**Kick-off: driven linear axis, 300 mm stroke**

Machine builders who buy standard components from us want a linear motion module that arrives with its motor fitted. They bolt it flat into pick-and-place, feeding and test machines. They compare several suppliers, so this is a middle-priced product. Plan on 600 a year. Other strokes will follow and should need little new tooling.

**Performance**
- Stroke 300 mm, payload 40 kg, speed 500 mm/s.
- Continuous push of 694 N along the travel, at the tool face.
- Repeatability within 0.02 mm.
- After a run into either end at full speed and load, the axis must still work.

**Size**
- Body 120 mm wide.
- Overall, with motor: at most 650 long, 240 wide and 85 mm high. At most 11 kg.
- Fixture plates overhang the carriage, so nothing may stand above its tool face.

**Fits to**
- Customers' 220 V drives and 400 W AC servo: 60 mm flange, 1.27 N m rated at 3,000 rpm, 3.82 N m peak. Drive and safety circuit stay in their cabinet.
- Fixture plates: six M5 screws on 105 x 108 mm, and two 5 mm dowels at diagonal corners of 60 x 108 mm.
- Machine beds: M5 threads in two rows 96 mm apart, at 50 mm pitch.
- End-of-travel and home signals: 24 V, through one five-pin, A-coded M12 connector (IEC 61076-2-101).

**Use**
- Indoor assembly halls, behind guards. Screws and chips fall from above.
- Greasing with nothing taken off. Motor changed with the module still on its bed.

We have our own milling, turning, sheet metal and assembly, and the usual suppliers of castings, mouldings, profiles, forgings, coatings, electronics and catalogue parts.

# The design

**What the numbers ask of the drive**

The motor turns at 3,000 rpm, or 50 turns a second, so 500 mm/s needs 10 mm of travel a turn. A toothed-belt axis is the cheap alternative. With a wheel of 20 mm radius, 694 N needs 13.9 N m, eleven times what the motor gives, so it needs a gearbox. A ball screw with a 10 mm lead needs none. With 87% for belt and screw together, 2π x 1.27 x 0.87 / 0.010 = 694 N, and the peak is about 2,080 N. A 5 mm lead would stop at 250 mm/s, and a 20 mm lead at 347 N.

I take a rolled 16 x 10 screw, bought with its ends machined, and a flanged nut. Play in the nut would count against the 0.02 mm of repeatability, so it is ordered with oversize balls, which take up the play but add drag.

**Where the motor goes**

The body's length adds up as 300 stroke + 120 carriage + 49 at each end = 518 mm. Each 49 is a 28 mm bearing block, 13 mm of buffer and 8 mm of overtravel. A motor in line adds its 98 mm and about 50 mm for two shaft ends and a coupling. With an 8 mm end plate that makes 674 mm, over the limit. A 60 mm motor under the body breaks the height limit. So the motor lies beside the body, driven through a belt box at one end.

**Belt and shaft load**

Both pulleys have 24 HTD 5M teeth, with a pitch radius of 19.1 mm. Peak torque puts 3.82 / 0.0191 = 200 N into the belt. At 110 N a strand, the slack side keeps 10 N and the motor shaft carries 220 N of its permitted 245 N. Twenty teeth would need 240 N in the belt and about 260 N on the shaft, which is too much.

A 350 mm belt sets the centres at 115 mm and leaves 25 mm between motor and body. A 300 mm belt would put them at 90 mm, where the two touch. The motor's four screws go into a steel plate inside the box. One M4 screw draws plate and motor outward before they are tightened. Only the motor's pulley has flanges, so the belt slides on over the other.

**Holding the screw**

A matched back-to-back pair of 7001 bearings takes thrust both ways at the drive end. A turned retainer clamps the outer rings, and a spacer and locknut clamp the inner ones. The far 6000 bearing slides in its bore, because over about 484 mm and 30 K the aluminium base outgrows the steel screw by 0.17 mm. Taken as free to tilt at both ends, a 13.4 mm root over 496 mm has a critical speed of about 6,600 rpm, twice what is needed.

**Guides and a carriage in two pieces**

Two size 15 rails lie 70 mm apart, with four guide blocks. The 36 mm between the blocks takes the nut's housing, which keeps the screw low. Pushing 694 N at the tool face, 37 mm above the screw, adds 694 x 37 / 60 / 2 = 214 N to a block, on top of 100 N from a centred payload. That is a small part of the several kN at which size 15 blocks are rated.

The front rail bears on a milled shoulder. The back one stands 0.3 mm clear of its own and is set with a gauge bar. This costs assembly time, but the two shoulders need not match.

A fixed cover keeps falling chips off rails and screw, and the carriage reaches round it. A moving steel strip would close the sides too, but it wears. A one-piece carriage would hide the guide blocks' screws under its bridge. So a saddle is screwed to the blocks first, and a table is screwed to it from below.

**Profiles, bar and sheet**

Base, cover, saddle and table are 6063 extrusions, sawn and then machined where they locate something. A new stroke then means a new cutting length for base and cover, not a new die. Bearing blocks, end plate and belt box are milled from 6061: 600 a year doesn't justify casting tools, though about 74% of the box's bar becomes chips. Retainer, spacer and locknut are turned from C45. Lid, motor plate and flag are laser-cut.

**Running into the end**

A limit trips 1 mm beyond the stroke. A delay of 3 ms adds 1.5 mm. Braking an estimated 9 J with 2,080 N adds 4.3 mm, so the carriage stops at 6.8 mm, short of the buffers at 8 mm.

If a limit fails, two polyurethane buffers, together about 980 N/mm, take those 9 J and the motor's peak push in 6.9 mm, at 6.8 kN. Metal would meet only after 13 mm. Of the 6.8 kN, about 4 kN passes through nut, screw and bearings; the rest slows some 42 kg of carriage and payload.

The far block is the weak place. It has to slide on over its bearing, and open forks round fixed dowels would allow that but not resist an outward push. Four M5 screws at about 7 kN each and a friction of 0.15 hold 4.2 kN. The other 2.6 kN would go through the end plate into the base, with leverage on the plate's lower screws. So once the block is in place, two 4 mm pins are pressed up through the base into round holes in it. At 1.3 kN each they carry 103 N/mm² in shear and bear on the aluminium with about 60 N/mm², which both stand: soft steel yields in shear at about 140 N/mm², and 6063-T6 yields at about 170 N/mm². The buffers push 35 mm above the seat, which makes 238 N m; the screws' 28 kN, 14 mm from the block's outer edge, hold 392 N m against tipping. The pins' holes run on through the block, so that a drift can drive them out for a new screw. They leave through the mounting face, so the module must come off its bed for that.

**Signals and cables**

Three sealed inductive sensors lie in the base's channel. A steel flag under the saddle passes 1.6 mm above them. Their outputs are on while the flag is away, so a broken limit lead stops the axis. The fixed cables run in clips along the channel and through a grommet into the belt box, where a small board joins them to the M12 socket. No cable moves. Motor power and encoder plug straight into the motor.

**Building and servicing it**

Rails, sensors and the fixed bearing block go onto the base first. Then come the finished carriage, the screw and the far block, which is pinned from below. The nut is tightened through holes in that block once both bearings centre the screw. Belt box, motor, belt, cover, end plate and lid follow.

Five sunk nipples in the saddle's sides are reached through the open side slots. At the drive end the motor stands close to the back ones, so the carriage is first moved clear of it. With the lid off, belt and motor can be changed. The price of the low cover is that lid, end plate and cover must come off to reach the mounting bolts and sensor screws.

**Check against the brief**

- Stroke and speed: met, 300 mm and 500 mm/s.
- Payload of 40 kg: to be tested. Guide loads are small with the payload centred and low; tall or overhung fixtures add moments, above all at peak acceleration.
- Push: missed by the drag of guide seals and nut, as the 694 N by calculation has nothing in hand for either. How much is to be tested. The brief fixes motor and speed, so a question to the buyer: may the 694 N be counted before drag?
- Repeatability: to be tested. Belt play of 0.1 mm at the 120 mm pulley pitch circumference would move the table 0.008 mm.
- Size: met, 583.5 x 218 x 77 mm without the mating plugs, which need room beside the module. The body is 120 mm wide; the belt box stands 0.5 mm proud of its front.
- Mass: about 9 kg, an estimate to be weighed.
- Clear tool face: met. The belt box, the highest fixed piece, is 2 mm lower.
- Fixture, bed and M12 interfaces: met, with six M5 on 105 x 108 mm, two 5 mm dowel holes at diagonal corners of 60 x 108 mm, bed bolts in rows 96 mm apart at multiples of 50 mm, and one five-pin, A-coded socket.
- Customers' drives: open. The motor is as asked, 220 V and 400 W with a 60 mm flange, but the drive must also read its encoder. The buyer has to name the drives' encoder protocol before the motor is ordered.
- End impact: to be tested, above all at the far block. The buffers' stiffness is an estimate, and the 4 kN through nut and 7001 bearings must be checked against their static ratings before release. The belt may jump a tooth, so the axis must be homed afterwards.
- Falling chips: met for what falls from above. Rails and screw are covered. A plain cover would leave 3 mm open on each side between itself and the base wall, and chips there would land on the base's outer ledge. So along each side the cover has an eave that reaches 2 mm over the wall. It passes above the table screws, through a groove that clears it by 1 mm and leaves 4 mm of the table's leg. The 13.5 mm side slots stay open, so dirt from the side meets only the seals of nut, guides and bearings, and hands need the machine's guard.
- Greasing and motor change: met, with the carriage clear of the motor for greasing.
- Other strokes: met for the profiles; each needs its own screw and rails.
- Price: not costed.
- The motor has no brake, so this module is for flat mounting only.

**Still open before release**

The model below has no push in hand for the drag of guide seals and nut. That drag has to be measured, and the buyer's answer on push holds up the release. So do the drives' encoder protocol, which the buyer has to name, and the check of nut and 7001 bearings against their static ratings.

design.py (build123d, millimetres) builds the pieces and their assembly, and ends with product, the parts list, where each made piece names the folder of its shop programs. Its other words: bodies: what moves as one, the first standing still; joins: how the copies of a body hold; joints: a tree, each at 0 in the pose drawn; flexible: thin and springy; stops: copies that meet at the end of a range; couples: gears, screws, belts and cables; cables: drawn only; order: each copy with the way it comes from, and how far; show: about six seconds of the product at work; stands: false if it is held, hung or bolted down; mounted: what a wall, door or bench holds; set: formed after fitting; in_place: wound, tied or threaded where it sits; carries: the load of its use; yearly: how many are made in a year; spec: the ratings, loads, sizes and flows of such a product; drives: what moves each axis; tools: tool points with their payload; unit: two parts of one bought reducer or screw. Part 1 of 2:

FILE: design.py
"""Ball screw linear module: 120 wide, 300 stroke, 10 lead, 400 W servo folded back through a belt box.

x = 0 is the face between belt box and body, y = 0 the screw's axis, z = 0 the mounting face.
"""
import math

from build123d import *


# ---- Standard sizes: ISO 261 coarse threads, ISO 273 clearance holes, ISO 4762 heads and keys
PITCH = {2: 0.4, 3: 0.5, 4: 0.7, 5: 0.8, 6: 1.0}
CLEARANCE = {3: 3.4, 4: 4.5, 5: 5.5}
COUNTERBORE = {4: 7.5, 5: 9.5}
CAP_HEAD = {2: (3.8, 1.5), 3: (5.5, 2.5), 4: (7, 3), 5: (8.5, 4)}
DRILL_POINT = 140
LEAD_IN = 0.5
DOWEL_D, DOWEL_L = 4, 12
DOWEL_PRESS, DOWEL_SLIP, DOWEL_LEAD_IN = 3.97, 4.02, 0.3
DOWEL_IN = DOWEL_L / 2
DOWEL_DEPTH = DOWEL_IN + 0.5

UP, DOWN, FAR, NEAR = (0, 0, 1), (0, 0, -1), (1, 0, 0), (-1, 0, 0)
FRONT, BACK = (0, -1, 0), (0, 1, 0)
SIDES = (-1, 1)

# ---- The axis
BODY_L, BODY_W = 518, 120
STROKE, LEAD = 300, 10
OVERTRAVEL = 8  # a limit trips 1 beyond the stroke, 3 ms of delay take 1.5, and braking 9 J with 2080 N takes 4.3
AXIS_Z = 40
CARRIAGE_L = 120
CARRIAGE_X = (BODY_L - STROKE) / 2

# ---- Guides: low size 15 rails and blocks
RAIL_L, RAIL_W, RAIL_H, RAIL_Y = 450, 15, 12.5, 35
RAIL_PITCH, RAIL_HOLE_COUNT, RAIL_SINK = 60, 8, 5.3
GUIDE_L, GUIDE_STEEL_L, GUIDE_W, GUIDE_H, GUIDE_LIFT = 56.8, 39.8, 34, 24, 4.5
GUIDE_GRID, GUIDE_THREAD, GUIDE_X, GUIDE_PLAY = 26, 6, 30, 0.03
GUIDE_PORT_X, GUIDE_PORT_BOSS = 23.2, 6.4  # the grease port on top of one return cap
CAP_T, CAP_PRESS = 1.1, 0.04  # caps close the rails' counterbores flush

# ---- Base
WALL_T, WALL_BEVEL = 7, 4
WALL_RADII = (5, 2, 0.8, 1.5)  # under the bevel, over it, inner rim, foot
WALL_Z, LEDGE_Z, SEAT_Z, RIB_Z, FLOOR_Z = 34, 10, 11, 13.5, 7
SEAT_Y, CHANNEL_Y = 43, 19
SHOULDER_Y = RAIL_Y - RAIL_W / 2  # the front rail bears on it
RAIL_FLOAT = 0.3  # the back rail stands clear of its shoulder, and is set parallel to the front one
NUT_SLOT_Z, NUT_SLOT_MOUTH, NUT_SLOT_W, NUT_SLOT_LIP, NUT_SLOT_DEPTH = 19, 3.4, 5.8, 1.6, 4.6  # for ISO 4032 M3 nuts
MOUNT_X, MOUNT_Y = (44, 94, 194, 294, 394, 444, 494), 48
MOUNT_SINK = 5.5  # for ISO 4762 M5 bolts
MOUNT_HOLES = [(x, s * MOUNT_Y, LEDGE_Z) for s in SIDES for x in MOUNT_X]
RAIL_HOLE_X = [(k - (RAIL_HOLE_COUNT - 1) / 2) * RAIL_PITCH for k in range(RAIL_HOLE_COUNT)]
RAIL_HOLES = [(BODY_L / 2 + x, s * RAIL_Y, SEAT_Z) for s in SIDES for x in RAIL_HOLE_X]

# ---- Cover
COVER_W, COVER_T, CROWN_R, COVER_EDGE_R = 100, 2, 170, 5
BAND_Y, BAND_RAMP, BAND_H = 32.5, 1.3, 1
CROWN_Z, SKIRT_Z = 70, 47.5
EAVE_Y, EAVE_Z, EAVE_T, EAVE_R = 55, 60.8, 1.5, 0.5  # it reaches 2 over the base's wall, and passes between the table's screws and the fixture's
COVER_L = BODY_L - 0.3  # it floats on two pins at the far end
PORT_Y, PORT_Z, PORT_BOSS, PORT_WEB, PORT_SLIT, PORT_THREAD = 22, 64.5, 7.5, 3, 1.7, 11
PIN_HOLE_D, PIN_HOLE_DEPTH = 4.1, 10
PORTS = [(s * PORT_Y, PORT_Z) for s in SIDES]

# ---- Carriage: saddle under the cover, table over it
SADDLE_Z = SEAT_Z + GUIDE_H
DECK_Z, DECK_RELIEF = 46, 0.5
BOSS_W, BOSS_H, BOSS_CORNER, BOSS_VOID = 35, 36, 1, 27.2
DATUM_Y, DATUM_H = RAIL_Y - GUIDE_W / 2, 4  # the edges that the guide blocks bear on
STOP_RIB_W, STOP_RIB_Z = 17, 54  # a rib over each rail backs the bumpers
COVER_GAP = 1
LEG_Y = COVER_W / 2 + COVER_GAP
PAD_Z, BRIDGE_Z = 77, 75
PAD_W, PAD_CHAMFER = 12.5, 1.2
GROOVE_Y, GROOVE_PITCH, GROOVE_W, GROOVE_COUNT = 33, 2.1, 1.4, 3
STRIP_W, STRIP_DEPTH = 36, 0.8
PAD_ROW, PAD_PITCH, PAD_DOWEL_X, PAD_DOWEL_D = 54, 52.5, 30, 5
PAD_THREAD, PAD_DOWEL_DEPTH = 10, 8  # six M5 and two 5 H7 for ISO 2338 pins
PAD_HOLES = [(k * PAD_PITCH, s * PAD_ROW, PAD_Z) for s in SIDES for k in (-1, 0, 1)]
PAD_DOWELS = [(s * PAD_DOWEL_X, s * PAD_ROW, PAD_Z) for s in SIDES]
LEG_ROW, LEG_X, LEG_DOWEL_X, LEG_SINK, LEG_THREAD = 56, (20, 38), 29, 4.5, 11
LEG_POCKET = 8  # the heads pass beside the guide blocks, into pockets that are open to the side
LEG_HOLES = [(k * x, s * LEG_ROW, DECK_Z) for s in SIDES for k in SIDES for x in LEG_X]
LEG_DOWELS = [(-s * LEG_DOWEL_X, s * LEG_ROW, DECK_Z) for s in SIDES]
GUIDES = [(k * GUIDE_X, s * RAIL_Y) for s in SIDES for k in SIDES]
GUIDE_SINK = 5
GUIDE_HOLES = [(x + a * GUIDE_GRID / 2, y + b * GUIDE_GRID / 2, DECK_Z - DECK_RELIEF) for x, y in GUIDES for a in SIDES for b in SIDES]

# ---- Ball screw 16 x 10. Its nut has a flange with four holes and an axial grease port on the bolt circle
SCREW_D, TRACK_R, TRACK_DEPTH, TRACK_X, TRACK_TURNS = 16, 1.65, 1.3, 31, 47
JOURNAL_D, END_D, LOCK_PITCH = 12, 10, 1  # the fixed journal is h6, and its rings are clamped
FLOAT_PRESS = 0.01  # the far journal is m5
NUT_D, NUT_L, NUT_FLANGE_D, NUT_FLANGE_T, NUT_FLATS, NUT_PCD = 28, 47, 48, 10, 40, 38
NUT_SEAT_D = NUT_D + 0.5  # the nut centres itself on the screw before its flange is tightened
NUT_BORE_DEPTH, NUT_THREAD = NUT_L + 2, 11.5
NUT_BOLTS = [(a * NUT_PCD / math.sqrt(8), b * NUT_PCD / math.sqrt(8)) for a in SIDES for b in SIDES]
NUT_HOLES = [(CARRIAGE_L / 2, y, AXIS_Z + z) for y, z in NUT_BOLTS]

# ---- Greasing: five nipples are sunk in the saddle's sides, one for each guide block and one for the nut
NIPPLE_SIZE, NIPPLE_L, NIPPLE_THREAD, NIPPLE_SINK, NIPPLE_ROOM = 5, 5, 6.2, 3.5, 12
NIPPLE_Y = BODY_W / 2 - NIPPLE_SINK
WAY_D, WAY_PAST, DROP_D, GREASE_PORT_D = 3.3, 1.25, 2.5, 2  # a way runs across the saddle, and a drop leads from it to a port
SEAL_BORE, SEAL_CORD, SEAL_SEAT_D, SEAL_SEAT_DEPTH = 3, 1.5, 6.2, 1.15  # an O-ring at each port, squeezed by 23%
GUIDE_WAY_X, NUT_WAY_X = GUIDE_X - GUIDE_PORT_X, 50
GUIDE_PORTS = [(k * GUIDE_WAY_X, s * RAIL_Y, SADDLE_Z) for s in SIDES for k in SIDES]
NUT_PORT = (CARRIAGE_L / 2, -NUT_PCD / 2, AXIS_Z)
GUIDE_DROP, NUT_DROP = AXIS_Z - SADDLE_Z, CARRIAGE_L / 2 - NUT_WAY_X
WAYS = [(x, y) for x, y, _ in GUIDE_PORTS] + [(NUT_WAY_X, NUT_PORT[1])]  # where each meets its drop
NIPPLES = [((x, math.copysign(NIPPLE_Y, y), AXIS_Z), BACK if y > 0 else FRONT, NIPPLE_Y - abs(y) + WAY_PAST) for x, y in WAYS]  # seat, outward, length of the way
NIPPLE_NOTCHES = [*((0, s, 2 * GUIDE_WAY_X + NIPPLE_ROOM) for s in SIDES), (NUT_WAY_X, -1, NIPPLE_ROOM)]  # x, side, length

# ---- Bearing blocks
BLOCK_L, BLOCK_W, BLOCK_Z, BLOCK_CORNER = 28, 2 * SEAT_Y, 59, 4
ARCH_Y, ARCH_Z, ARCH_R = SHOULDER_Y + 1, 17, 5.5
FLOAT_X = BODY_L - BLOCK_L
RELIEF_W, RELIEF_DEPTH = 52, 13  # takes the nut's flange and screw heads over all that the bumpers can give
DRIVER_HOLE_D = 6  # the nut's screws are tightened through the floating block
BLOCK_ROW, BLOCK_SINK, BLOCK_DOWEL_Y = 32.5, 5.5, 39
BLOCK_HOLES = [(x, s * BLOCK_ROW, BLOCK_Z) for s in SIDES for x in (BLOCK_L / 4, 3 * BLOCK_L / 4)]
BLOCK_DOWELS = [(BLOCK_L / 2, s * BLOCK_DOWEL_Y, SEAT_Z) for s in SIDES]
BASE_TAPS = [(start + x, y, SEAT_Z) for start in (0, FLOAT_X) for x, y, _ in BLOCK_HOLES]
BASE_DOWELS = [(start + x, y, z) for start in (0, FLOAT_X) for x, y, z in BLOCK_DOWELS]
BEARING_W, FIXED_D, FLOAT_D, FIXED_LAND, FLOAT_LAND = 8, 28, 26, 17.1, 15.1  # ISO 15: a 7001 pair and a 6000
# The 7001s are a matched DB set: their faces are ground so that the locknut, in closing the inner rings, gives the light preload.
FIXED_X, FIXED_SHOULDER_D, FIXED_RELIEF = 4, 24, 1
FIXED_END = FIXED_X + 2 * BEARING_W
FLOAT_BEARING_X = BODY_L - 14
CLIP_GROOVE_D, CLIP_GROOVE_W, CLIP_T, SCREW_END = 9.6, 1.1, 1, BODY_L - 2  # DIN 471, 10 x 1
RETAINER_D, RETAINER_T, RETAINER_PCD, RETAINER_BORE, RETAINER_THREAD = 45, 5.5, 36, 17.5, 11.5
RETAINER_GAP = 0.5  # the spigot clamps even a pair that is 0.25 under its width
RETAINER_PLAY, RETAINER_RECESS = 0.04, 2
RETAINER_X = -RETAINER_T - RETAINER_GAP
RETAINER_BOLTS = [(a * RETAINER_PCD / math.sqrt(8), b * RETAINER_PCD / math.sqrt(8)) for a in SIDES for b in SIDES]
RETAINER_HOLES = [(0, y, AXIS_Z + z) for y, z in RETAINER_BOLTS]
SPACER_D, SPACER_BORE, SPACER_L = 17, 12.05, 11
SPACER_X = FIXED_X - SPACER_L
LOCKNUT_D, LOCKNUT_L, LOCKNUT_FLATS, LOCKNUT_FLAT_L, LOCK_SCREW_L = 22, 8, 19, 4.5, 4

# ---- Bumpers on the saddle, 95 Shore A, 45 MPa: a pair is 980 N/mm. With a limit missed it takes the 9 J of full load at full speed
# and the motor's peak push of 2080 N in 6.9 mm, at 6.8 kN; metal would meet only after 13
BUMPER_D, BUMPER_L, BUMPER_DISC, STUD_SIZE, STUD_L, STUD_THREAD = 16, 20, 1.5, 5, 10, 11.5
BUMPER_Z, BUMPER_ROOM = STOP_RIB_Z - BUMPER_D / 2, 22  # the notch leaves it room to bulge
BUMPER_PROUD = CARRIAGE_X - CARRIAGE_L / 2 - OVERTRAVEL - BLOCK_L
BUMPER_SINK = BUMPER_L - BUMPER_PROUD
BUMPER_SEATS = {end: [(end[0] * (CARRIAGE_L / 2 - BUMPER_SINK), s * RAIL_Y, BUMPER_Z) for s in SIDES] for end in (NEAR, FAR)}

# ---- End plate
END_T, END_SHOULDER_R, END_RIM_R, END_LEAN = 8, 5, 1.5, 3.5
END_NECK_R = 2
END_FOOT_R, END_CURVE_Z, END_PIN_DEPTH = 2, 37, 3.5
END_CURVE_R = ((CROWN_Z - END_CURVE_Z) ** 2 + END_LEAN**2) / (2 * END_LEAN)
TIE_Y, END_SINK_D = 25, 10.5
TIE_RISE, END_LOW_Z, END_SINK, TIE_THREAD = 11, 7.5, 5, 10.5
END_LOW = [(s * TIE_Y, END_LOW_Z) for s in SIDES]
END_HIGH = [(s * TIE_Y, AXIS_Z - TIE_RISE) for s in SIDES]

# ---- Belt stage: HTD 5M, 24 teeth on each side, belt 350 x 15
BELT_PITCH, BELT_TEETH, BELT_W, BELT_BACK, BELT_TOOTH_H, BELT_TOOTH_R = 5, 70, 15, 1.7, 2.06, 1.4
TEETH, CORD_OFFSET, GAP_DEPTH, GAP_R, GAP_FLARE = 24, 0.57, 2.2, 1.55, 10
PITCH_R = TEETH * BELT_PITCH / (2 * math.pi)
PULLEY_D = round(2 * (PITCH_R - CORD_OFFSET), 2)
MOTOR_Y = (BELT_TEETH - TEETH) * BELT_PITCH / 2
FACE_W, FACE_X, HUB_D, NOSE_L, TOOTH_LEAD_IN = 16.5, -18, 28, 1, 1
FLANGE_D, FLANGE_T, FLANGE_SEAT, FLANGE_BORE, SWAGE_D, SWAGE_T = 43, 1, 31, 31.1, 32.4, 0.5
FLARE_D, FLARE_ANGLE, FLARE_R = 39, 15, 2  # ISO 5294: the flanges open by 8 to 25 degrees outside the teeth
PULLEY_L = FACE_W + 2 * FLANGE_T + NOSE_L  # without the hub
SCREW_HUB, MOTOR_HUB, SET_SCREW_BACK, SET_SCREW_L = 9, 13, 4.5, 5
SHAFT_PLAY = 0.02
KEY_L = 20
SCREW_KEY, MOTOR_KEY = (3, 1.8, 1.4), (5, 3, 2.3)  # DIN 6885: width, depth in the shaft, depth in the hub
PULLEY_SEAT_X = FACE_X + FLANGE_T + NOSE_L
SCREW_START = PULLEY_SEAT_X - PULLEY_L - SCREW_HUB
MOTOR_SEAT_X = FACE_X + FLANGE_T + MOTOR_HUB
SCREW_KEY_X, MOTOR_KEY_X = SCREW_START + 1.5 + KEY_L / 2, MOTOR_SEAT_X - 3 - KEY_L / 2

# ---- Servo motor with the 60 mm flange: pilot 50, shaft 14 x 30, four plain holes of 4.5 on 70
MOTOR_W, MOTOR_L, MOTOR_FLANGE_T, MOTOR_RELIEF, MOTOR_R = 60, 98, 6.5, 9.5, 2
POWER_PLUG = [(44, 0), (44, 12.5), (59.5, 12.5), (68.5, 4), (68.5, 0)]
ENCODER_PLUG = [(78.5, 0), (78.5, 4), (90.5, 12.5), (98, 5), (98, 0)]
PLUG_R = 1.8
PLUG_W, PLUG_FLOOR, POWER_X, ENCODER_X, POWER_MOUTH, ENCODER_MOUTH = 26, 2, 52, 89, (12, 12), (9, 12)
POWER_GRID, POWER_PIN_D, BARRIER_T = 5, 1.3, 0.8  # 3.7 between pins, and a barrier; IEC 60664-1 asks 2.5 at 250 V
LEAD_WAY_D, LEAD_WAY_DEPTH, PLUG_SCREW_Z, PLUG_SINK_D, PLUG_THREAD = 10, 12, 9.3, 4.2, 5
PLUG_HOLES = [(x, MOTOR_W / 2, s * PLUG_SCREW_Z) for x in (POWER_X, ENCODER_X) for s in SIDES]
MOTOR_PCD, PILOT_D, PILOT_H, MOTOR_SHAFT_D, MOTOR_SHAFT_L, MOTOR_JOURNAL_D = 70, 50, 3, 14, 30, 15
MOTOR_BOLTS = [(a * MOTOR_PCD / math.sqrt(8), b * MOTOR_PCD / math.sqrt(8)) for a in SIDES for b in SIDES]
PLATE_T, PLATE_BORE, PLATE_R, PLATE_PLAY = 8, 46, 8.5, 0.3  # the tapped plate slides between the box's walls

# ---- Belt box and lid
BOX_L, BOX_W, BOX_Y0 = 55, 216, -60.5
BOX_Z0, BOX_Z1 = 2, 75
BOX_FLOOR, BOX_WALL, BOX_FRONT_WALL, BOX_BACK_WALL, BOX_CORNER_R = 7, 4, 16, 6, 10
BOX_Y1, BOX_H = BOX_Y0 + BOX_W, BOX_Z1 - BOX_Z0
BOX_MID = (BOX_Y0 + BOX_W / 2, BOX_Z0 + BOX_H / 2)
ROOM_W, ROOM_H = BOX_W - BOX_FRONT_WALL - BOX_BACK_WALL, BOX_H - 2 * BOX_WALL
ROOM_MID = (BOX_Y0 + BOX_FRONT_WALL + ROOM_W / 2, BOX_MID[1])
TENSION, PILOT_SLOT_W = 2.5, PILOT_D + 0.1  # the motor slides so far each way
# The tension screw draws plate and motor outward to 110 N a strand, at which a span rings at 190 Hz. The peak torque leaves
# 10 N in the slack strand, and the motor's shaft carries 220 N of the 245 that it may
TENSION_SINK = 4
TENSION_MOUTH = (-BOX_FLOOR - PLATE_T / 2, BOX_Y1, AXIS_Z)
PLATE_H, PLATE_DROP = ROOM_H - 2 * PLATE_PLAY, AXIS_Z - ROOM_MID[1]
BOX_TIES = [(a * TIE_Y, AXIS_Z + b * TIE_RISE) for a in SIDES for b in SIDES]
BOX_DOWEL = (-38.5, 24)
LID_R = 2
LID_T = 2.5  # leaves a land under the countersinks
LID_INSET, LID_THREAD, LID_SINK_D = 6, 8.5, 6.8
LID_BOLTS = [(a * (BOX_W / 2 - LID_INSET), b * (BOX_H / 2 - LID_INSET)) for a in SIDES for b in SIDES]
LID_HOLES = [(-BOX_L, BOX_MID[0] + y, BOX_MID[1] + z) for y, z in LID_BOLTS]

# ---- Limit and home sensors: sealed and inductive, beside the screw, each set along a nut slot in the channel's floor
SENSOR_L, SENSOR_W, SENSOR_H, SENSOR_NOSE, SENSOR_LUG, SENSOR_SCREW_X = 23, 8, 7.4, 4, 4, -9
SENSOR_Y, SENSOR_GAP, FENCE_H, FENCE_PLAY = 11.5, 1.6, 1.5, 0.1  # a step in the floor keeps them from turning
FLAG_L, FLAG_T, FLAG_R, FLAG_HOLE_X, FLAG_HOLE_Y, FLAG_THREAD = 40, 1, 1, 12, -12, 6
FLAG_FOOT_Y, FLAG_WEB_Y, FLAG_TIP_Y, FLAG_ANGLE = -17, 1, 17, 45
FLAG_Z = AXIS_Z - BOSS_H / 2
FLAG_H = FLAG_Z - FLOOR_Z - SENSOR_H - SENSOR_GAP
FLAG_HOLES = [(s * FLAG_HOLE_X, FLAG_HOLE_Y, FLAG_Z) for s in SIDES]
TRIP = 1  # the limits are set to switch so far beyond the stroke
SENSOR_X = (CARRIAGE_X - FLAG_L / 2 - TRIP, CARRIAGE_X + FLAG_L / 2, CARRIAGE_X + STROKE + FLAG_L / 2 + TRIP)
SENSOR_BOLTS = [(x + SENSOR_SCREW_X, SENSOR_Y, FLOOR_Z) for x in SENSOR_X]
CABLE_D, CABLE_LANES = 2.7, (-1, -4, -7)
GROMMET_BORE, GROMMET_HOLE, GROMMET_D, GROMMET_HEAD = 6.5, 9, 11, 1.5  # the plugs pass the bare hole
GROMMET_NOSE, GROMMET_BARB, GROMMET_FINGER, GROMMET_SLIT = 2.5, 0.4, 2.5, 0.6
GROMMET_SEAT = (-BOX_FLOOR, -13, 12)
CLIP_X, CLIP_Y, CLIP_W, CLIP_LUG, CLIP_GRIP = (38, 220, 350), -13, 8, 1.5, 0.2
CLIP_HOLES = [(x, CLIP_Y, FLOOR_Z) for x in CLIP_X]

# ---- Sensor socket, IEC 61076-2-101: M12, A-coded, five pins. It goes in from inside the box, and carries the junction board
SOCKET_X, SOCKET_Z, SOCKET_D, SOCKET_PITCH, SOCKET_FLAT, SOCKET_PLAY = -30, 28, 12, 1, 5.3, 0.1
SOCKET_SINK_D, SOCKET_PANEL, SOCKET_BACK, SOCKET_NUT_T = 26, 3, 5, 2.5
SOCKET_SINK, SOCKET_L = BOX_FRONT_WALL - SOCKET_PANEL, BOX_FRONT_WALL - 0.5
SOCKET_MOUTH, SOCKET_SEAT = (SOCKET_X, BOX_Y0, SOCKET_Z), (SOCKET_X, BOX_Y0 + BOX_FRONT_WALL, SOCKET_Z)
POLE_PCD, POLE_D, POLE_HOLE_D = 5, 1, 1.2
POLES = [*((a * POLE_PCD / math.sqrt(8), b * POLE_PCD / math.sqrt(8)) for a, b in ((-1, 1), (1, 1), (1, -1), (-1, -1))), (0, 0)]  # 1 to 5, from behind
BOARD_W, BOARD_H, BOARD_T, BOARD_R, BOARD_DROP = 32, 28, 1.6, 2, 5.5
HEADER_PITCH, HEADER_DROP = 9.5, 14.5
HEADERS = [(k * HEADER_PITCH, -HEADER_DROP) for k in (1, 0, -1)]  # low limit, home, high limit
HEADER_SIZE, HEADER_FLOOR, LEAD_PLUG_SIZE, LATCH_BARB, LATCH_Z = (7, 4.25, 4.05), 1.2, (5, 2.6, 5.7), 0.35, 3  # JST GH, three poles

# ---- Earth screw, on a bare spot-face over the socket
EARTH_Z, EARTH_SINK_D, EARTH_SINK, EARTH_WASHER_T = 54, 20, 4, 0.8
EARTH_MOUTH, EARTH_SEAT = (SOCKET_X, BOX_Y0, EARTH_Z), (SOCKET_X, BOX_Y0 + EARTH_SINK, EARTH_Z)

HANGING = (Align.CENTER, Align.CENTER, Align.MAX)
STANDING = (Align.CENTER, Align.CENTER, Align.MIN)


# ================================================================ features that many pieces share
def facing(point, out):
    """A place on a face, with z pointing out of it."""
    return Plane(point, z_dir=out).location


def at_x(x, spots):
    return [(x, y, z) for y, z in spots]


def at_z(z, points):
    return [(x, y, z) for x, y, _ in points]


def drilled_depth(size, thread):
    """How deep the core hole of a blind thread is at its full diameter."""
    return thread + 2 * PITCH[size]


def point_length(d):
    return d / 2 / math.tan(math.radians(DRILL_POINT / 2))


def holes(points, out, d, depth, pointed=False, lead_in=0, above=0):
    """Round holes into the face that looks along out; above also clears what stands over that face."""
    with Locations(*(facing(p, out) for p in points)):
        with Locations((0, 0, above)):
            Cylinder(d / 2, depth + above, align=HANGING, mode=Mode.SUBTRACT)
        if pointed:
            with Locations((0, 0, -depth)):
                Cone(0, d / 2, point_length(d), align=HANGING, mode=Mode.SUBTRACT)
        if lead_in:
            Cone(d / 2, d / 2 + lead_in, lead_in, align=HANGING, mode=Mode.SUBTRACT)


def tapped_holes(points, out, size, thread):
    holes(points, out, size - PITCH[size], drilled_depth(size, thread), pointed=True)
    holes(points, out, size, thread)


def counterbored_holes(points, out, size, sink, through, above=0):
    holes(points, out, CLEARANCE[size], through)
    holes(points, out, COUNTERBORE[size], sink, above=above)


def dowel_holes(points, out, d, depth=DOWEL_DEPTH):
    """Reamed, over a drilled hole that is 1 deeper."""
    holes(points, out, round(d - 0.2, 1), depth + 1, pointed=True)
    holes(points, out, d, depth, lead_in=DOWEL_LEAD_IN)


def round_corners(sketch, corners):
    """Rounds the corners (u, v, radius) of a sketch, and their mirror images."""
    for u, v, radius in corners:
        fillet([c for c in sketch.vertices() if abs(abs(c.X) - u) < 1e-3 and abs(c.Y - v) < 1e-3], radius)


def both_sides(half):
    """A closed outline from its right half."""
    return [*half, *((-u, v) for u, v in reversed(half))]


def turned(outline, axis=Axis.Z, mode=Mode.ADD):
    """Revolves an outline of (radius, z) about z, or of (x, radius) about x."""
    with BuildSketch(Plane.XZ) as profile:
        Polygon(*outline, align=None)
    revolve(profile.sketch, axis, mode=mode)


# ================================================================ sections
def crown_outline(inset, bottom):
    """The cover's outside from the height bottom up, moved in by inset."""
    centre, edge_r = CROWN_Z - CROWN_R, COVER_EDGE_R - inset
    band_r, side_r = CROWN_R - inset, CROWN_R - BAND_H - inset
    band_y, edge_y = BAND_Y - inset / 2, COVER_W / 2 - inset

    def on(radius, y):
        return (y, centre + math.sqrt(radius**2 - y**2))

    with BuildSketch() as outline:
        with BuildLine():
            band = RadiusArc(on(band_r, -band_y), on(band_r, band_y), band_r)
            for s in SIDES:
                ramp = Line(band @ (s > 0), on(side_r, s * (band_y + BAND_RAMP)))
                side = RadiusArc(ramp @ 1, on(side_r, s * edge_y), s * side_r)
                Line(side @ 1, (s * edge_y, bottom))
            Line((-edge_y, bottom), (edge_y, bottom))
        make_face()
        round_corners(outline, [(*on(side_r, edge_y), edge_r)])
    return outline.sketch


def nut_slot():
    """Its mouth is at the origin, and opens toward +y."""
    with BuildSketch() as slot:
        Rectangle(NUT_SLOT_MOUTH, NUT_SLOT_LIP, align=(Align.CENTER, Align.MAX))
        with Locations((0, -NUT_SLOT_LIP)):
            RectangleRounded(NUT_SLOT_W, NUT_SLOT_DEPTH - NUT_SLOT_LIP, 0.4, align=(Align.CENTER, Align.MAX))
    return slot.sketch


def base_section():
    out, inner = BODY_W / 2, BODY_W / 2 - WALL_T
    rim = [(out, WALL_Z - WALL_BEVEL), (out - WALL_BEVEL, WALL_Z), (inner, WALL_Z), (inner, LEDGE_Z)]
    seat = [(SEAT_Y, LEDGE_Z), (SEAT_Y, SEAT_Z), (SHOULDER_Y, SEAT_Z), (SHOULDER_Y, RIB_Z), (CHANNEL_Y, RIB_Z), (CHANNEL_Y, FLOOR_Z)]
    fence, slot = SENSOR_Y + SENSOR_W / 2 + FENCE_PLAY, nut_slot()
    with BuildSketch() as section:
        Polygon(*both_sides([(out, 0), *rim, *seat]), align=None)
        round_corners(section, [(*corner, r) for corner, r in zip(rim, WALL_RADII)] + [(CHANNEL_Y, FLOOR_Z, 1), (CHANNEL_Y, RIB_Z, 1)])
        with Locations((SHOULDER_Y, SEAT_Z)):
            Rectangle(RAIL_FLOAT, RIB_Z - SEAT_Z, align=(Align.MAX, Align.MIN), mode=Mode.SUBTRACT)
        with Locations((fence, FLOOR_Z)):
            Rectangle(CHANNEL_Y - fence, FENCE_H, align=Align.MIN)
        with Locations(Pos(SENSOR_Y, FLOOR_Z), *(Pos(s * out, NUT_SLOT_Z) * Rot(0, 0, -90 * s) for s in SIDES)):
            add(slot, mode=Mode.SUBTRACT)
    return section.sketch


def cover_section():
    outside, inside = crown_outline(0, SKIRT_Z), crown_outline(COVER_T, SKIRT_Z - 1)
    with BuildSketch() as section:
        add(outside)
        with Locations((0, EAVE_Z)):  # both eaves; the inside is cut out of it next
            Rectangle(2 * EAVE_Y, EAVE_T, align=(Align.CENTER, Align.MIN))
        round_corners(section, [(EAVE_Y, EAVE_Z, EAVE_R), (EAVE_Y, EAVE_Z + EAVE_T, EAVE_R)])
        add(inside, mode=Mode.SUBTRACT)
        with Locations(*PORTS):
            Circle(PORT_BOSS / 2)
            Rectangle(PORT_BOSS, PORT_WEB, align=(Align.CENTER, Align.MIN))
            Circle((4 - PITCH[4]) / 2, mode=Mode.SUBTRACT)
            Rectangle(PORT_SLIT, PORT_BOSS, align=(Align.CENTER, Align.MAX), mode=Mode.SUBTRACT)
    return section.sketch


def saddle_section():
    out, boss, deck = BODY_W / 2, BOSS_W / 2, DECK_Z - DECK_RELIEF
    low, high = AXIS_Z - BOSS_H / 2, AXIS_Z + BOSS_H / 2
    rib_in, rib_out = RAIL_Y - STOP_RIB_W / 2, RAIL_Y + STOP_RIB_W / 2
    rib = [(rib_out, deck), (rib_out, STOP_RIB_Z), (rib_in, STOP_RIB_Z), (rib_in, deck)]
    half = [(boss, low), (boss, SADDLE_Z - DATUM_H), (DATUM_Y, SADDLE_Z - DATUM_H), (DATUM_Y, SADDLE_Z), (out, SADDLE_Z), (out, DECK_Z),
            (LEG_Y - 0.5, DECK_Z), (LEG_Y - 1, deck), *rib, (boss, deck), (boss, high)]
    with BuildSketch() as section:
        Polygon(*both_sides(half), align=None)
        round_corners(section, [(boss, low, BOSS_CORNER), (boss, high, BOSS_CORNER), (boss, deck, 0.5), *((*corner, 0.5) for corner in rib)])
        with Locations((0, AXIS_Z)):
            Circle(BOSS_VOID / 2, mode=Mode.SUBTRACT)
    return section.sketch


def table_section():
    out, pad, c = BODY_W / 2, BODY_W / 2 - PAD_W, PAD_CHAMFER
    window = crown_outline(-COVER_GAP, DECK_Z - 1)
    half = [(out, DECK_Z), (out, PAD_Z - c), (out - c, PAD_Z), (pad + c, PAD_Z), (pad, PAD_Z - c), (pad, BRIDGE_Z),
            ((STRIP_W + STRIP_DEPTH) / 2, BRIDGE_Z), ((STRIP_W - STRIP_DEPTH) / 2, BRIDGE_Z - STRIP_DEPTH)]
    with BuildSketch() as section:
        Polygon(*both_sides(half), align=None)
        add(window, mode=Mode.SUBTRACT)
        with Locations((0, EAVE_Z - COVER_GAP)):  # grooves for the cover's eaves
            Rectangle(2 * (EAVE_Y + COVER_GAP), EAVE_T + 2 * COVER_GAP, align=(Align.CENTER, Align.MIN), mode=Mode.SUBTRACT)
        with Locations(*((s * GROOVE_Y, BRIDGE_Z) for s in SIDES)):
            with GridLocations(GROOVE_PITCH, 0, GROOVE_COUNT, 1):
                RegularPolygon(GROOVE_W / 2, 4, mode=Mode.SUBTRACT)
    return section.sketch


def block_section():
    out = BLOCK_W / 2
    half = [(ARCH_Y, ARCH_Z), (ARCH_Y, SEAT_Z), (out, SEAT_Z), (out, BLOCK_Z - BLOCK_CORNER), (out - BLOCK_CORNER, BLOCK_Z)]
    with BuildSketch() as section:
        Polygon(*both_sides(half), align=None)
        round_corners(section, [(ARCH_Y, ARCH_Z, ARCH_R)])
    return section.sketch


def socket_outline(play=0):
    """The socket's barrel with the flat that clocks it."""
    with BuildSketch() as outline:
        Circle(SOCKET_D / 2 + play)
        with Locations((0, SOCKET_FLAT + play)):
            Rectangle(SOCKET_D, SOCKET_D, align=(Align.CENTER, Align.MIN), mode=Mode.SUBTRACT)
    return outline.sketch


def flange_section(inner, outer):
    """Half a section of the pulley's flange, between two radii: the belt's side lies on z = 0, and flares toward +z."""
    lean = math.radians(FLARE_ANGLE)
    knee, run = FLARE_D / 2, outer - FLARE_D / 2
    inside = knee - FLANGE_T * math.tan(lean / 2)
    with BuildSketch(Plane.XZ) as section:
        Polygon((inner, 0), (knee, 0), (outer, run * math.tan(lean)), (outer, run * math.tan(lean) + FLANGE_T / math.cos(lean)), (inside, FLANGE_T), (inner, FLANGE_T), align=None)
        round_corners(section, [(knee, 0, FLARE_R + FLANGE_T), (inside, FLANGE_T, FLARE_R)])
    return section.sketch


def end_plate_outline():
    head = crown_outline(0, 0)
    with BuildSketch() as outline:
        add(head)
        Rectangle(BODY_W, WALL_Z, align=(Align.CENTER, Align.MIN))
        round_corners(outline, [(BODY_W / 2, WALL_Z, END_SHOULDER_R), (COVER_W / 2, WALL_Z, END_NECK_R), (BODY_W / 2, 0, END_FOOT_R)])
    return outline.sketch


def pulley_section(outside_d=PULLEY_D):
    """HTD 5M: round gaps with flanks that open outward."""
    centre, flare = PULLEY_D / 2 - GAP_DEPTH + GAP_R, math.radians(GAP_FLARE)
    foot = (centre - GAP_R * math.sin(flare), GAP_R * math.cos(flare))
    mouth = (foot[0] + GAP_DEPTH, foot[1] + GAP_DEPTH * math.tan(flare))
    with BuildSketch() as gap:
        with BuildLine():
            ThreePointArc(foot, (centre - GAP_R, 0), (foot[0], -foot[1]))
            Polyline((foot[0], -foot[1]), (mouth[0], -mouth[1]), mouth, foot)
        make_face()
    with BuildSketch() as section:
        Circle(outside_d / 2)
        with PolarLocations(0, TEETH):
            add(gap.sketch, mode=Mode.SUBTRACT)
    return section.sketch


def rail_section(grow=0):
    w, h = RAIL_W / 2 + grow, RAIL_H + grow
    half = [(w - 0.5, 0), (w, 0.5), (w, 3.5), (w - 2, 5.5), (w - 2, 7.5), (w, 9.5), (w, h - 1.5), (w - 1.5, h)]
    with BuildSketch() as section:
        Polygon(*both_sides(half), align=None)
    return section.sketch


# ================================================================ made pieces
def make_base():
    section = Plane.YZ * base_section()
    with BuildPart() as base:
        extrude(section, BODY_L, FAR)
        counterbored_holes(MOUNT_HOLES, UP, 5, MOUNT_SINK, LEDGE_Z, above=2)
        holes(RAIL_HOLES, UP, 4, SEAT_Z)
        holes(BASE_TAPS, UP, 5, SEAT_Z)
        dowel_holes(BASE_DOWELS[:2], UP, DOWEL_PRESS, DOWEL_IN)
        holes(BASE_DOWELS[2:], UP, DOWEL_PRESS, SEAT_Z)  # the floating block's pins come up from below
        holes(CLIP_HOLES, UP, 3, FLOOR_Z)
        tapped_holes(at_x(BODY_L, END_LOW), FAR, 5, TIE_THREAD)
    return base.part


def make_cover():
    section = Plane.YZ * cover_section()
    with BuildPart() as cover:
        extrude(section, COVER_L, FAR)
        holes(at_x(0, PORTS), NEAR, 4, PORT_THREAD)
        holes(at_x(COVER_L, PORTS), FAR, PIN_HOLE_D, PIN_HOLE_DEPTH, pointed=True, lead_in=DOWEL_LEAD_IN)
    return cover.part


def make_saddle():
    section = Plane.YZ * saddle_section()
    with BuildPart() as saddle:
        extrude(section, CARRIAGE_L / 2, both=True)
        holes([(CARRIAGE_L / 2, 0, AXIS_Z)], FAR, NUT_SEAT_D, NUT_BORE_DEPTH, lead_in=LEAD_IN)
        tapped_holes(NUT_HOLES, FAR, 5, NUT_THREAD)
        counterbored_holes(GUIDE_HOLES, UP, 4, GUIDE_SINK, DECK_Z - SADDLE_Z, above=DECK_RELIEF)
        holes(LEG_HOLES, UP, CLEARANCE[4], DECK_Z - SADDLE_Z)
        with BuildSketch(Plane.XY.offset(SADDLE_Z)):
            with Locations(*((x, y + math.copysign(LEG_POCKET / 2, y)) for x, y, _ in LEG_HOLES)):
                SlotCenterToCenter(LEG_POCKET, LEG_POCKET, rotation=90)
        extrude(amount=LEG_SINK, mode=Mode.SUBTRACT)
        dowel_holes(LEG_DOWELS, UP, DOWEL_PRESS, DOWEL_IN)
        tapped_holes(FLAG_HOLES, DOWN, 3, FLAG_THREAD)
        for end, seats in BUMPER_SEATS.items():
            with Locations(*((x + end[0] * BUMPER_SINK, y, z) for x, y, z in seats)):
                Box(2 * BUMPER_SINK, BUMPER_ROOM, BOSS_H, mode=Mode.SUBTRACT)
            tapped_holes(seats, end, STUD_SIZE, STUD_THREAD)
        for x, side, length in NIPPLE_NOTCHES:
            with Locations((x, side * BODY_W / 2, AXIS_Z)):
                Box(length, 2 * NIPPLE_SINK, BOSS_H, mode=Mode.SUBTRACT)
        for seat, out, length in NIPPLES:
            tapped_holes([seat], out, NIPPLE_SIZE, NIPPLE_THREAD)
            holes([seat], out, WAY_D, length, pointed=True)
        for ports, out, drop in ((GUIDE_PORTS, DOWN, GUIDE_DROP), ([NUT_PORT], FAR, NUT_DROP)):
            holes(ports, out, DROP_D, drop)
            holes(ports, out, SEAL_SEAT_D, SEAL_SEAT_DEPTH)
    return saddle.part


def make_table():
    section = Plane.YZ * table_section()
    with BuildPart() as table:
        extrude(section, CARRIAGE_L / 2, both=True)
        tapped_holes(PAD_HOLES, UP, 5, PAD_THREAD)
        dowel_holes(PAD_DOWELS, UP, PAD_DOWEL_D, PAD_DOWEL_DEPTH)
        tapped_holes(LEG_HOLES, DOWN, 4, LEG_THREAD)
        dowel_holes(LEG_DOWELS, DOWN, DOWEL_SLIP)
    return table.part


def make_fixed_block():
    section = Plane.YZ * block_section()
    with BuildPart() as block:
        extrude(section, BLOCK_L, FAR)
        holes([(0, 0, AXIS_Z)], NEAR, FIXED_SHOULDER_D, BLOCK_L)
        holes([(0, 0, AXIS_Z)], NEAR, FIXED_D, FIXED_END, lead_in=LEAD_IN)
        tapped_holes(RETAINER_HOLES, NEAR, 4, RETAINER_THREAD)
        tapped_holes(at_x(0, BOX_TIES), NEAR, 5, TIE_THREAD)
        dowel_holes(at_x(0, [BOX_DOWEL]), NEAR, DOWEL_PRESS, DOWEL_IN)
        counterbored_holes(BLOCK_HOLES, UP, 5, BLOCK_SINK, BLOCK_Z - SEAT_Z)
        dowel_holes(BLOCK_DOWELS, DOWN, DOWEL_SLIP)
    return block.part


def make_floating_block():
    """It slides over its bearing; two dowels, pressed up through the base, then pin it flush with the base's end."""
    section = Plane.YZ * block_section()
    with BuildPart() as block:
        extrude(section, BLOCK_L, FAR)
        Box(RELIEF_DEPTH, RELIEF_W, BLOCK_Z, align=(Align.MIN, Align.CENTER, Align.MIN), mode=Mode.SUBTRACT)
        holes([(RELIEF_DEPTH, 0, AXIS_Z)], NEAR, FLOAT_D, BLOCK_L, lead_in=LEAD_IN)
        holes([(BLOCK_L, y, z) for _, y, z in NUT_HOLES], FAR, DRIVER_HOLE_D, BLOCK_L)
        tapped_holes(at_x(BLOCK_L, END_HIGH), FAR, 5, TIE_THREAD)
        counterbored_holes(BLOCK_HOLES, UP, 5, BLOCK_SINK, BLOCK_Z - SEAT_Z)
        holes(BLOCK_DOWELS, DOWN, DOWEL_D - 0.2, BLOCK_Z)  # right through, so that a drift can drive the dowels out
        holes(BLOCK_DOWELS, DOWN, DOWEL_SLIP, DOWEL_DEPTH, lead_in=DOWEL_LEAD_IN)
    return block.part


def make_end_plate():
    outline = Plane.YZ * end_plate_outline()
    with BuildPart() as plate:
        extrude(outline, END_T, FAR)
        with BuildSketch(Plane.XZ):  # the face curves back toward the top
            with BuildLine():
                curve = RadiusArc((END_T, END_CURVE_Z), (END_T - END_LEAN, CROWN_Z), -END_CURVE_R)
                Polyline(curve @ 1, (END_T - END_LEAN - 0.2, CROWN_Z + 1), (END_T + 1, CROWN_Z + 1), (END_T + 1, END_CURVE_Z), curve @ 0)
            make_face()
        extrude(amount=BODY_W, both=True, mode=Mode.SUBTRACT)
        rim = [e for e in plate.edges() if e.bounding_box().min.X > 1 and not (e.length > COVER_W / 2 and abs(e.center().Z - END_CURVE_Z) < 0.01)]
        fillet(rim, END_RIM_R)
        holes(at_x(END_T, END_LOW + END_HIGH), FAR, CLEARANCE[5], END_T)
        holes(at_x(END_T, END_LOW + END_HIGH), FAR, END_SINK_D, END_SINK)
        holes(at_x(0, PORTS), NEAR, DOWEL_D - 0.2, END_PIN_DEPTH + 0.6)
        holes(at_x(0, PORTS), NEAR, DOWEL_PRESS, END_PIN_DEPTH, lead_in=DOWEL_LEAD_IN)
    return plate.part


def make_belt_box():
    socket_hole = Plane(SOCKET_SEAT, FAR, FRONT) * socket_outline(SOCKET_PLAY)
    with BuildPart() as box:
        with BuildSketch(Plane.YZ):
            with Locations(BOX_MID):
                Rectangle(BOX_W, BOX_H)
        extrude(amount=-BOX_L)
        with BuildSketch(Plane.YZ.offset(-BOX_FLOOR)):
            with Locations(ROOM_MID):
                RectangleRounded(ROOM_W, ROOM_H, BOX_CORNER_R)
        extrude(amount=-BOX_L, mode=Mode.SUBTRACT)
        with BuildSketch(Plane.YZ):  # long holes for the motor's pilot and screws
            with Locations((MOTOR_Y, AXIS_Z)):
                SlotCenterToCenter(2 * TENSION, PILOT_SLOT_W)
                with Locations(*MOTOR_BOLTS):
                    SlotCenterToCenter(2 * TENSION, CLEARANCE[4])
        extrude(amount=-BOX_FLOOR, mode=Mode.SUBTRACT)
        chamfer([e for e in box.edges() if abs(e.center().X) < 1e-3 and abs((e @ 0.5 - Vector(0, MOTOR_Y, AXIS_Z)).length - PILOT_SLOT_W / 2) < TENSION + 0.1], LEAD_IN)
        holes([(0, 0, AXIS_Z)], FAR, RETAINER_D, BOX_FLOOR, lead_in=LEAD_IN)
        holes(at_x(0, BOX_TIES), FAR, CLEARANCE[5], BOX_FLOOR)
        holes(at_x(0, PORTS), FAR, CLEARANCE[4], BOX_FLOOR, lead_in=DOWEL_LEAD_IN)
        holes(at_x(0, [BOX_DOWEL]), FAR, DOWEL_SLIP, BOX_FLOOR, lead_in=DOWEL_LEAD_IN)
        holes([GROMMET_SEAT], NEAR, GROMMET_HOLE, BOX_FLOOR)
        tapped_holes(LID_HOLES, NEAR, 3, LID_THREAD)
        holes([SOCKET_MOUTH], FRONT, SOCKET_SINK_D, SOCKET_SINK)
        extrude(socket_hole, SOCKET_PANEL, FRONT, mode=Mode.SUBTRACT)
        holes([EARTH_MOUTH], FRONT, EARTH_SINK_D, EARTH_SINK)
        holes([EARTH_MOUTH], FRONT, 4, BOX_FRONT_WALL)
        counterbored_holes([TENSION_MOUTH], BACK, 4, TENSION_SINK, BOX_BACK_WALL)
    return box.part


def make_lid():
    with BuildPart() as lid:
        with BuildSketch():
            RectangleRounded(BOX_W, BOX_H, LID_R + 0.5)
        extrude(amount=LID_T)
        fillet(lid.edges().group_by(Axis.Z)[-1], LID_R)
        holes([(u, v, LID_T) for u, v in LID_BOLTS], UP, CLEARANCE[3], LID_T, lead_in=(LID_SINK_D - CLEARANCE[3]) / 2)
    return lid.part


def make_motor_plate():
    """Tapped for the motor's four screws, and in its edge for the tension screw. The motor's axis is at the origin."""
    with BuildPart() as plate:
        with BuildSketch():
            with Locations((0, -PLATE_DROP)):
                RectangleRounded(MOTOR_W, PLATE_H, PLATE_R)
            Circle(PLATE_BORE / 2, mode=Mode.SUBTRACT)
        extrude(amount=PLATE_T)
        holes([(u, v, 0) for u, v in MOTOR_BOLTS], DOWN, 4, PLATE_T)
        holes([(MOTOR_W / 2, 0, PLATE_T / 2)], FAR, 4, MOTOR_W / 2)
    return plate.part


def make_retainer():
    rim, spigot, c = (RETAINER_D - RETAINER_PLAY) / 2, (FIXED_D - RETAINER_PLAY) / 2, LEAD_IN
    top = FIXED_X - RETAINER_X
    with BuildPart() as retainer:
        turned([(RETAINER_BORE / 2, 0), (rim - c, 0), (rim, c), (rim, RETAINER_T), (spigot, RETAINER_T), (spigot, top - c), (spigot - c, top),
                (FIXED_SHOULDER_D / 2, top), (FIXED_SHOULDER_D / 2, top - RETAINER_RECESS), (RETAINER_BORE / 2, top - RETAINER_RECESS)])
        holes([(u, v, 0) for u, v in RETAINER_BOLTS], DOWN, CLEARANCE[4], RETAINER_T)
    return retainer.part


def make_spacer():
    with BuildPart() as spacer:
        Cylinder(SPACER_D / 2, SPACER_L, align=STANDING)
        Hole(SPACER_BORE / 2)
        chamfer(spacer.edges().filter_by(GeomType.CIRCLE), DOWEL_LEAD_IN)
    return spacer.part


def make_locknut():
    """M12 x 1, with two spanner flats and a set screw; z = LOCKNUT_L bears on the spacer."""
    with BuildPart() as nut:
        Cylinder(LOCKNUT_D / 2, LOCKNUT_L, align=STANDING)
        chamfer(nut.edges().filter_by(GeomType.CIRCLE), LEAD_IN)
        Hole(JOURNAL_D / 2)
        with GridLocations(LOCKNUT_FLATS + LOCKNUT_D, 0, 2, 1):
            Box(LOCKNUT_D, LOCKNUT_D, LOCKNUT_FLAT_L, align=STANDING, mode=Mode.SUBTRACT)
        holes([(0, LOCKNUT_D / 2, LOCKNUT_L / 2)], BACK, 3, LOCKNUT_D / 2)
    return nut.part


def lip_length(d):
    """A lip keeps its volume as it is swaged from FLANGE_SEAT out to SWAGE_D."""
    return round(SWAGE_T * (SWAGE_D**2 - HUB_D**2) / (d**2 - HUB_D**2), 2)


def keyed_bore(hub, bore, key):
    """A pulley's bore, keyway and two set screw holes. The hub's end is at z = 0 and the keyway toward +x."""
    holes([(0, 0, 0)], DOWN, bore, hub + PULLEY_L, lead_in=LEAD_IN)
    holes([(0, 0, hub + PULLEY_L)], UP, bore, 1, lead_in=LEAD_IN)
    Box(bore / 2 + key[2], key[0], hub + PULLEY_L, align=(Align.MIN, Align.CENTER, Align.MIN), mode=Mode.SUBTRACT)
    for way in (BACK, FAR):
        holes([Vector(way) * HUB_D / 2 + Vector(0, 0, hub - SET_SCREW_BACK)], way, 4, HUB_D / 2)


def make_screw_pulley():
    """It has no flanges, so that the belt slides on over the hub and the chamfered teeth."""
    section = pulley_section()
    hub, tip, c = HUB_D / 2, PULLEY_D / 2, TOOTH_LEAD_IN
    with BuildPart() as wheel:
        extrude(section, SCREW_HUB + PULLEY_L, UP)
        turned([(hub - LEAD_IN, 0), (hub, LEAD_IN), (hub, SCREW_HUB), (tip - c, SCREW_HUB), (tip + c, SCREW_HUB + 2 * c), (tip + c, 0)], mode=Mode.SUBTRACT)
        keyed_bore(SCREW_HUB, END_D, SCREW_KEY)
    return wheel.part


def make_motor_pulley(swaged=True):
    """Its two flanges guide the belt; a lip is swaged over each."""
    section = Plane.XY.offset(MOTOR_HUB + FLANGE_T) * pulley_section()
    seats = FACE_W + 2 * FLANGE_T
    lip_d = SWAGE_D if swaged else FLANGE_SEAT
    lip_t = lip_length(lip_d)
    with BuildPart() as wheel:
        Cylinder(HUB_D / 2, MOTOR_HUB + PULLEY_L, align=STANDING)
        chamfer(wheel.edges().group_by(Axis.Z)[0], LEAD_IN)
        with Locations((0, 0, MOTOR_HUB)):
            Cylinder(FLANGE_SEAT / 2, seats, align=STANDING)
        with Locations((0, 0, MOTOR_HUB - lip_t), (0, 0, MOTOR_HUB + seats)):
            Cylinder(lip_d / 2, lip_t, align=STANDING)
        extrude(section, FACE_W, UP)
        keyed_bore(MOTOR_HUB, MOTOR_SHAFT_D, MOTOR_KEY)
    return wheel.part


def make_pulley_flange():
    section = flange_section(FLANGE_BORE / 2, FLANGE_D / 2)
    with BuildPart() as flange:
        revolve(section, Axis.Z)
    return flange.part


def make_flag():
    """z = 0 lies on the saddle; the blade steps down and passes over the sensors."""
    t, lean = FLAG_T, math.radians(FLAG_ANGLE)
    knee, shift = FLAG_WEB_Y + (FLAG_H - t) / math.tan(lean), t * math.tan(lean / 2)
    top, under = [(FLAG_WEB_Y, 0), (knee, t - FLAG_H)], [(knee - shift, -FLAG_H), (FLAG_WEB_Y - shift, -t)]
    with BuildPart() as flag:
        with BuildSketch(Plane.YZ) as section:
            Polygon((FLAG_FOOT_Y, 0), *top, (FLAG_TIP_Y, t - FLAG_H), (FLAG_TIP_Y, -FLAG_H), *under, (FLAG_FOOT_Y, -t), align=None)
            round_corners(section, [(*corner, r) for corner, r in zip(top + under, (FLAG_R + t, FLAG_R) * 2)])
        extrude(amount=FLAG_L / 2, both=True)
        holes(at_z(0, FLAG_HOLES), UP, CLEARANCE[3], FLAG_T)
    return flag.part


def make_sensor_board():
    """It joins the three sensors' supplies, and leads each signal to a pin. The socket's axis is at the origin."""
    with BuildPart() as board:
        with BuildSketch():
            with Locations((0, -BOARD_DROP)):
                RectangleRounded(BOARD_W, BOARD_H, BOARD_R)
            with Locations(*POLES):
                Circle(POLE_HOLE_D / 2, mode=Mode.SUBTRACT)
        extrude(amount=BOARD_T)
    return board.part

# ================================================================ bought units
def make_rail():
    section = Plane.YZ * rail_section()
    with BuildPart() as rail:
        extrude(section, RAIL_L / 2, both=True)
        chamfer(rail.edges().group_by(Axis.X)[-1], 0.3)
        counterbored_holes([(x, 0, RAIL_H) for x in RAIL_HOLE_X], UP, 4, RAIL_SINK, RAIL_H)
    return rail.part


def make_rail_cap():
    """z = 0 is its top."""
    with BuildPart() as cap:
        Cylinder((COUNTERBORE[4] + CAP_PRESS) / 2, CAP_T, align=HANGING)
        chamfer(cap.edges().group_by(Axis.Z)[0], DOWEL_LEAD_IN)
    return cap.part


def make_guide_block():
    """Steel body, return caps and end seals, with the grease port toward +x; z = 0 is the rail's seat."""
    track = Plane.YZ * rail_section(GUIDE_PLAY)
    with BuildPart() as block:
        with Locations((0, 0, GUIDE_LIFT)):
            Box(GUIDE_STEEL_L, GUIDE_W, GUIDE_H - GUIDE_LIFT, align=STANDING)
            chamfer(block.edges().filter_by(Axis.X), 0.5)
            Box(GUIDE_L - 4, GUIDE_W - 1, GUIDE_H - GUIDE_LIFT - 0.7, align=STANDING)
            Box(GUIDE_L, GUIDE_W - 2, GUIDE_H - GUIDE_LIFT - 1.5, align=STANDING)
        with Locations((GUIDE_PORT_X, 0, GUIDE_H)):
            Cylinder(GUIDE_PORT_BOSS / 2, 2, align=HANGING)
        extrude(track, GUIDE_L, both=True, mode=Mode.SUBTRACT)
        holes([(GUIDE_PORT_X, 0, GUIDE_H)], UP, GREASE_PORT_D, GUIDE_H)
        holes([(a * GUIDE_GRID / 2, b * GUIDE_GRID / 2, GUIDE_H) for a in SIDES for b in SIDES], UP, 4, GUIDE_THREAD)
    return block.part


def keyway(x, shaft_d, key):
    with BuildSketch(Plane.XY.offset(shaft_d / 2 - key[1])) as slot:
        with Locations((x, 0)):
            SlotOverall(KEY_L, key[0])
    extrude(slot.sketch, key[0], mode=Mode.SUBTRACT)


def make_ball_screw():
    """Along x, with the body's x = 0: pulley seat, M12 x 1, fixed journal, ball track, far journal."""
    seat, journal, r, c = (END_D - SHAFT_PLAY) / 2, JOURNAL_D / 2, SCREW_D / 2, LEAD_IN
    clip, end = FLOAT_BEARING_X + BEARING_W, (END_D + FLOAT_PRESS) / 2
    with BuildPart() as turn:
        with BuildLine():
            path = Helix(LEAD, LEAD, r + TRACK_R - TRACK_DEPTH, direction=FAR)
        with BuildSketch(Plane(path @ 0, z_dir=path % 0)):
            Circle(TRACK_R)
        sweep(path=path, is_frenet=True)
    with BuildPart() as screw:
        turned([(SCREW_START, 0), (SCREW_START, seat - c), (SCREW_START + c, seat), (PULLEY_SEAT_X, seat), (PULLEY_SEAT_X, journal - 0.3),
                (PULLEY_SEAT_X + 0.3, journal), (FIXED_END, journal), (FIXED_END, r), (FLOAT_BEARING_X - 1, r), (FLOAT_BEARING_X, r - 1), (FLOAT_BEARING_X, end),
                (clip, end), (clip, CLIP_GROOVE_D / 2), (clip + CLIP_GROOVE_W, CLIP_GROOVE_D / 2), (clip + CLIP_GROOVE_W, end),
                (SCREW_END - c, end), (SCREW_END, end - c), (SCREW_END, 0)], Axis.X)
        keyway(SCREW_KEY_X, END_D, SCREW_KEY)
        with Locations(*((TRACK_X + k * LEAD, 0, 0) for k in range(TRACK_TURNS))):
            add(turn.part, rotation=(45, 0, 0), mode=Mode.SUBTRACT)
    return screw.part


def make_ball_nut():
    """x = 0 is the flange's seat. A wiper sits in each end."""
    bore, body, wiper = SCREW_D / 2 + 0.03, (NUT_D - SHAFT_PLAY) / 2, 11
    with BuildPart() as nut:
        turned([(-NUT_L + 0.5, bore), (-NUT_L + 0.5, wiper), (-NUT_L, wiper), (-NUT_L, body - 1), (-NUT_L + 1, body), (0, body), (0, NUT_FLANGE_D / 2),
                (NUT_FLANGE_T - 0.5, NUT_FLANGE_D / 2), (NUT_FLANGE_T, NUT_FLANGE_D / 2 - 0.5), (NUT_FLANGE_T, wiper), (NUT_FLANGE_T - 0.5, wiper), (NUT_FLANGE_T - 0.5, bore)], Axis.X)
        Box(3 * NUT_L, 2 * NUT_FLANGE_D, NUT_FLATS, mode=Mode.INTERSECT)
        holes(at_x(NUT_FLANGE_T, NUT_BOLTS), FAR, CLEARANCE[5], NUT_FLANGE_T)
        holes([(0, NUT_PORT[1], 0)], NEAR, GREASE_PORT_D, NUT_FLANGE_T / 2 + GREASE_PORT_D)
        holes([(NUT_FLANGE_T / 2, 0, 0)], BACK, GREASE_PORT_D, NUT_PCD / 2)
    return nut.part


def make_grease_nipple():
    """DIN 3405 A, M5: a funnel for the gun's pointed nozzle."""
    r, bore = NIPPLE_SIZE / 2, 0.8
    with BuildPart() as nipple:
        with BuildSketch():
            RegularPolygon(3.5, 6, major_radius=False)
        extrude(amount=3)
        turned([(0, 0), (0, -NIPPLE_L), (r - LEAD_IN, -NIPPLE_L), (r, LEAD_IN - NIPPLE_L), (r, 0)])
        turned([(0, 3), (0, -NIPPLE_L), (bore, -NIPPLE_L), (bore, 1.5), (2.8, 3)], mode=Mode.SUBTRACT)
    return nipple.part


def make_port_seal():
    with BuildPart() as ring:
        Torus((SEAL_BORE + SEAL_CORD) / 2, SEAL_CORD / 2)
    return ring.part


def make_bumper():
    """The polyurethane body; z = 0 is the seat of the steel disc that it is cast on."""
    with BuildPart() as bumper:
        with Locations((0, 0, BUMPER_DISC)):
            Cylinder(BUMPER_D / 2, BUMPER_L - BUMPER_DISC, align=STANDING)
        fillet(bumper.edges().group_by(Axis.Z)[-1], 1)
    return bumper.part


def make_bumper_stud():
    with BuildPart() as stud:
        turned([(0, BUMPER_DISC), (BUMPER_D / 2, BUMPER_DISC), (BUMPER_D / 2, 0), *shank(STUD_SIZE, STUD_L)])
    return stud.part


def inner_ring(bore, land):
    with BuildPart() as ring:
        Cylinder(land / 2, BEARING_W, align=STANDING)
        Hole(bore / 2)
        with Locations((0, 0, BEARING_W / 2)):
            Torus(land / 2 + 1.5, 2.4, mode=Mode.SUBTRACT)
    return ring.part


def outer_ring(outside, land, relief=0):
    """With its ball set and both seals. Relief narrows the face at z = 0, as on an angular contact bearing."""
    r, lip, seal = outside / 2, land / 2 + 0.05, outside / 2 - 2.3
    with BuildPart() as ring:
        turned([(lip, 0.3), (seal + relief, 0.3), (seal + relief, 0), (r - 0.3, 0), (r, 0.3), (r, BEARING_W - 0.3), (r - 0.3, BEARING_W), (seal, BEARING_W), (seal, BEARING_W - 0.3), (lip, BEARING_W - 0.3)])
        with Locations((0, 0, BEARING_W / 2)):
            Torus(land / 2 + 1.5, 2.38)
    return ring.part


def make_fixed_inner_ring():
    return inner_ring(JOURNAL_D, FIXED_LAND)


def make_fixed_outer_ring():
    return outer_ring(FIXED_D, FIXED_LAND, FIXED_RELIEF)


def make_floating_inner_ring():
    return inner_ring(END_D, FLOAT_LAND)


def make_floating_outer_ring():
    return outer_ring(FLOAT_D, FLOAT_LAND)


def make_circlip():
    with BuildPart() as clip:
        with BuildSketch():
            with Locations((0, -0.4)):
                Circle(6.2)
            with Locations(*((s * 2.1, 6) for s in SIDES)):
                Circle(1.6)
                Circle(0.75, mode=Mode.SUBTRACT)
            Circle(CLIP_GROOVE_D / 2, mode=Mode.SUBTRACT)
            Rectangle(1.2, 10, align=(Align.CENTER, Align.MIN), mode=Mode.SUBTRACT)
        extrude(amount=CLIP_T)
    return clip.part


def make_key(key):
    """DIN 6885 A."""
    with BuildPart() as part:
        with BuildSketch():
            SlotOverall(KEY_L, key[0])
        extrude(amount=key[0])
    return part.part
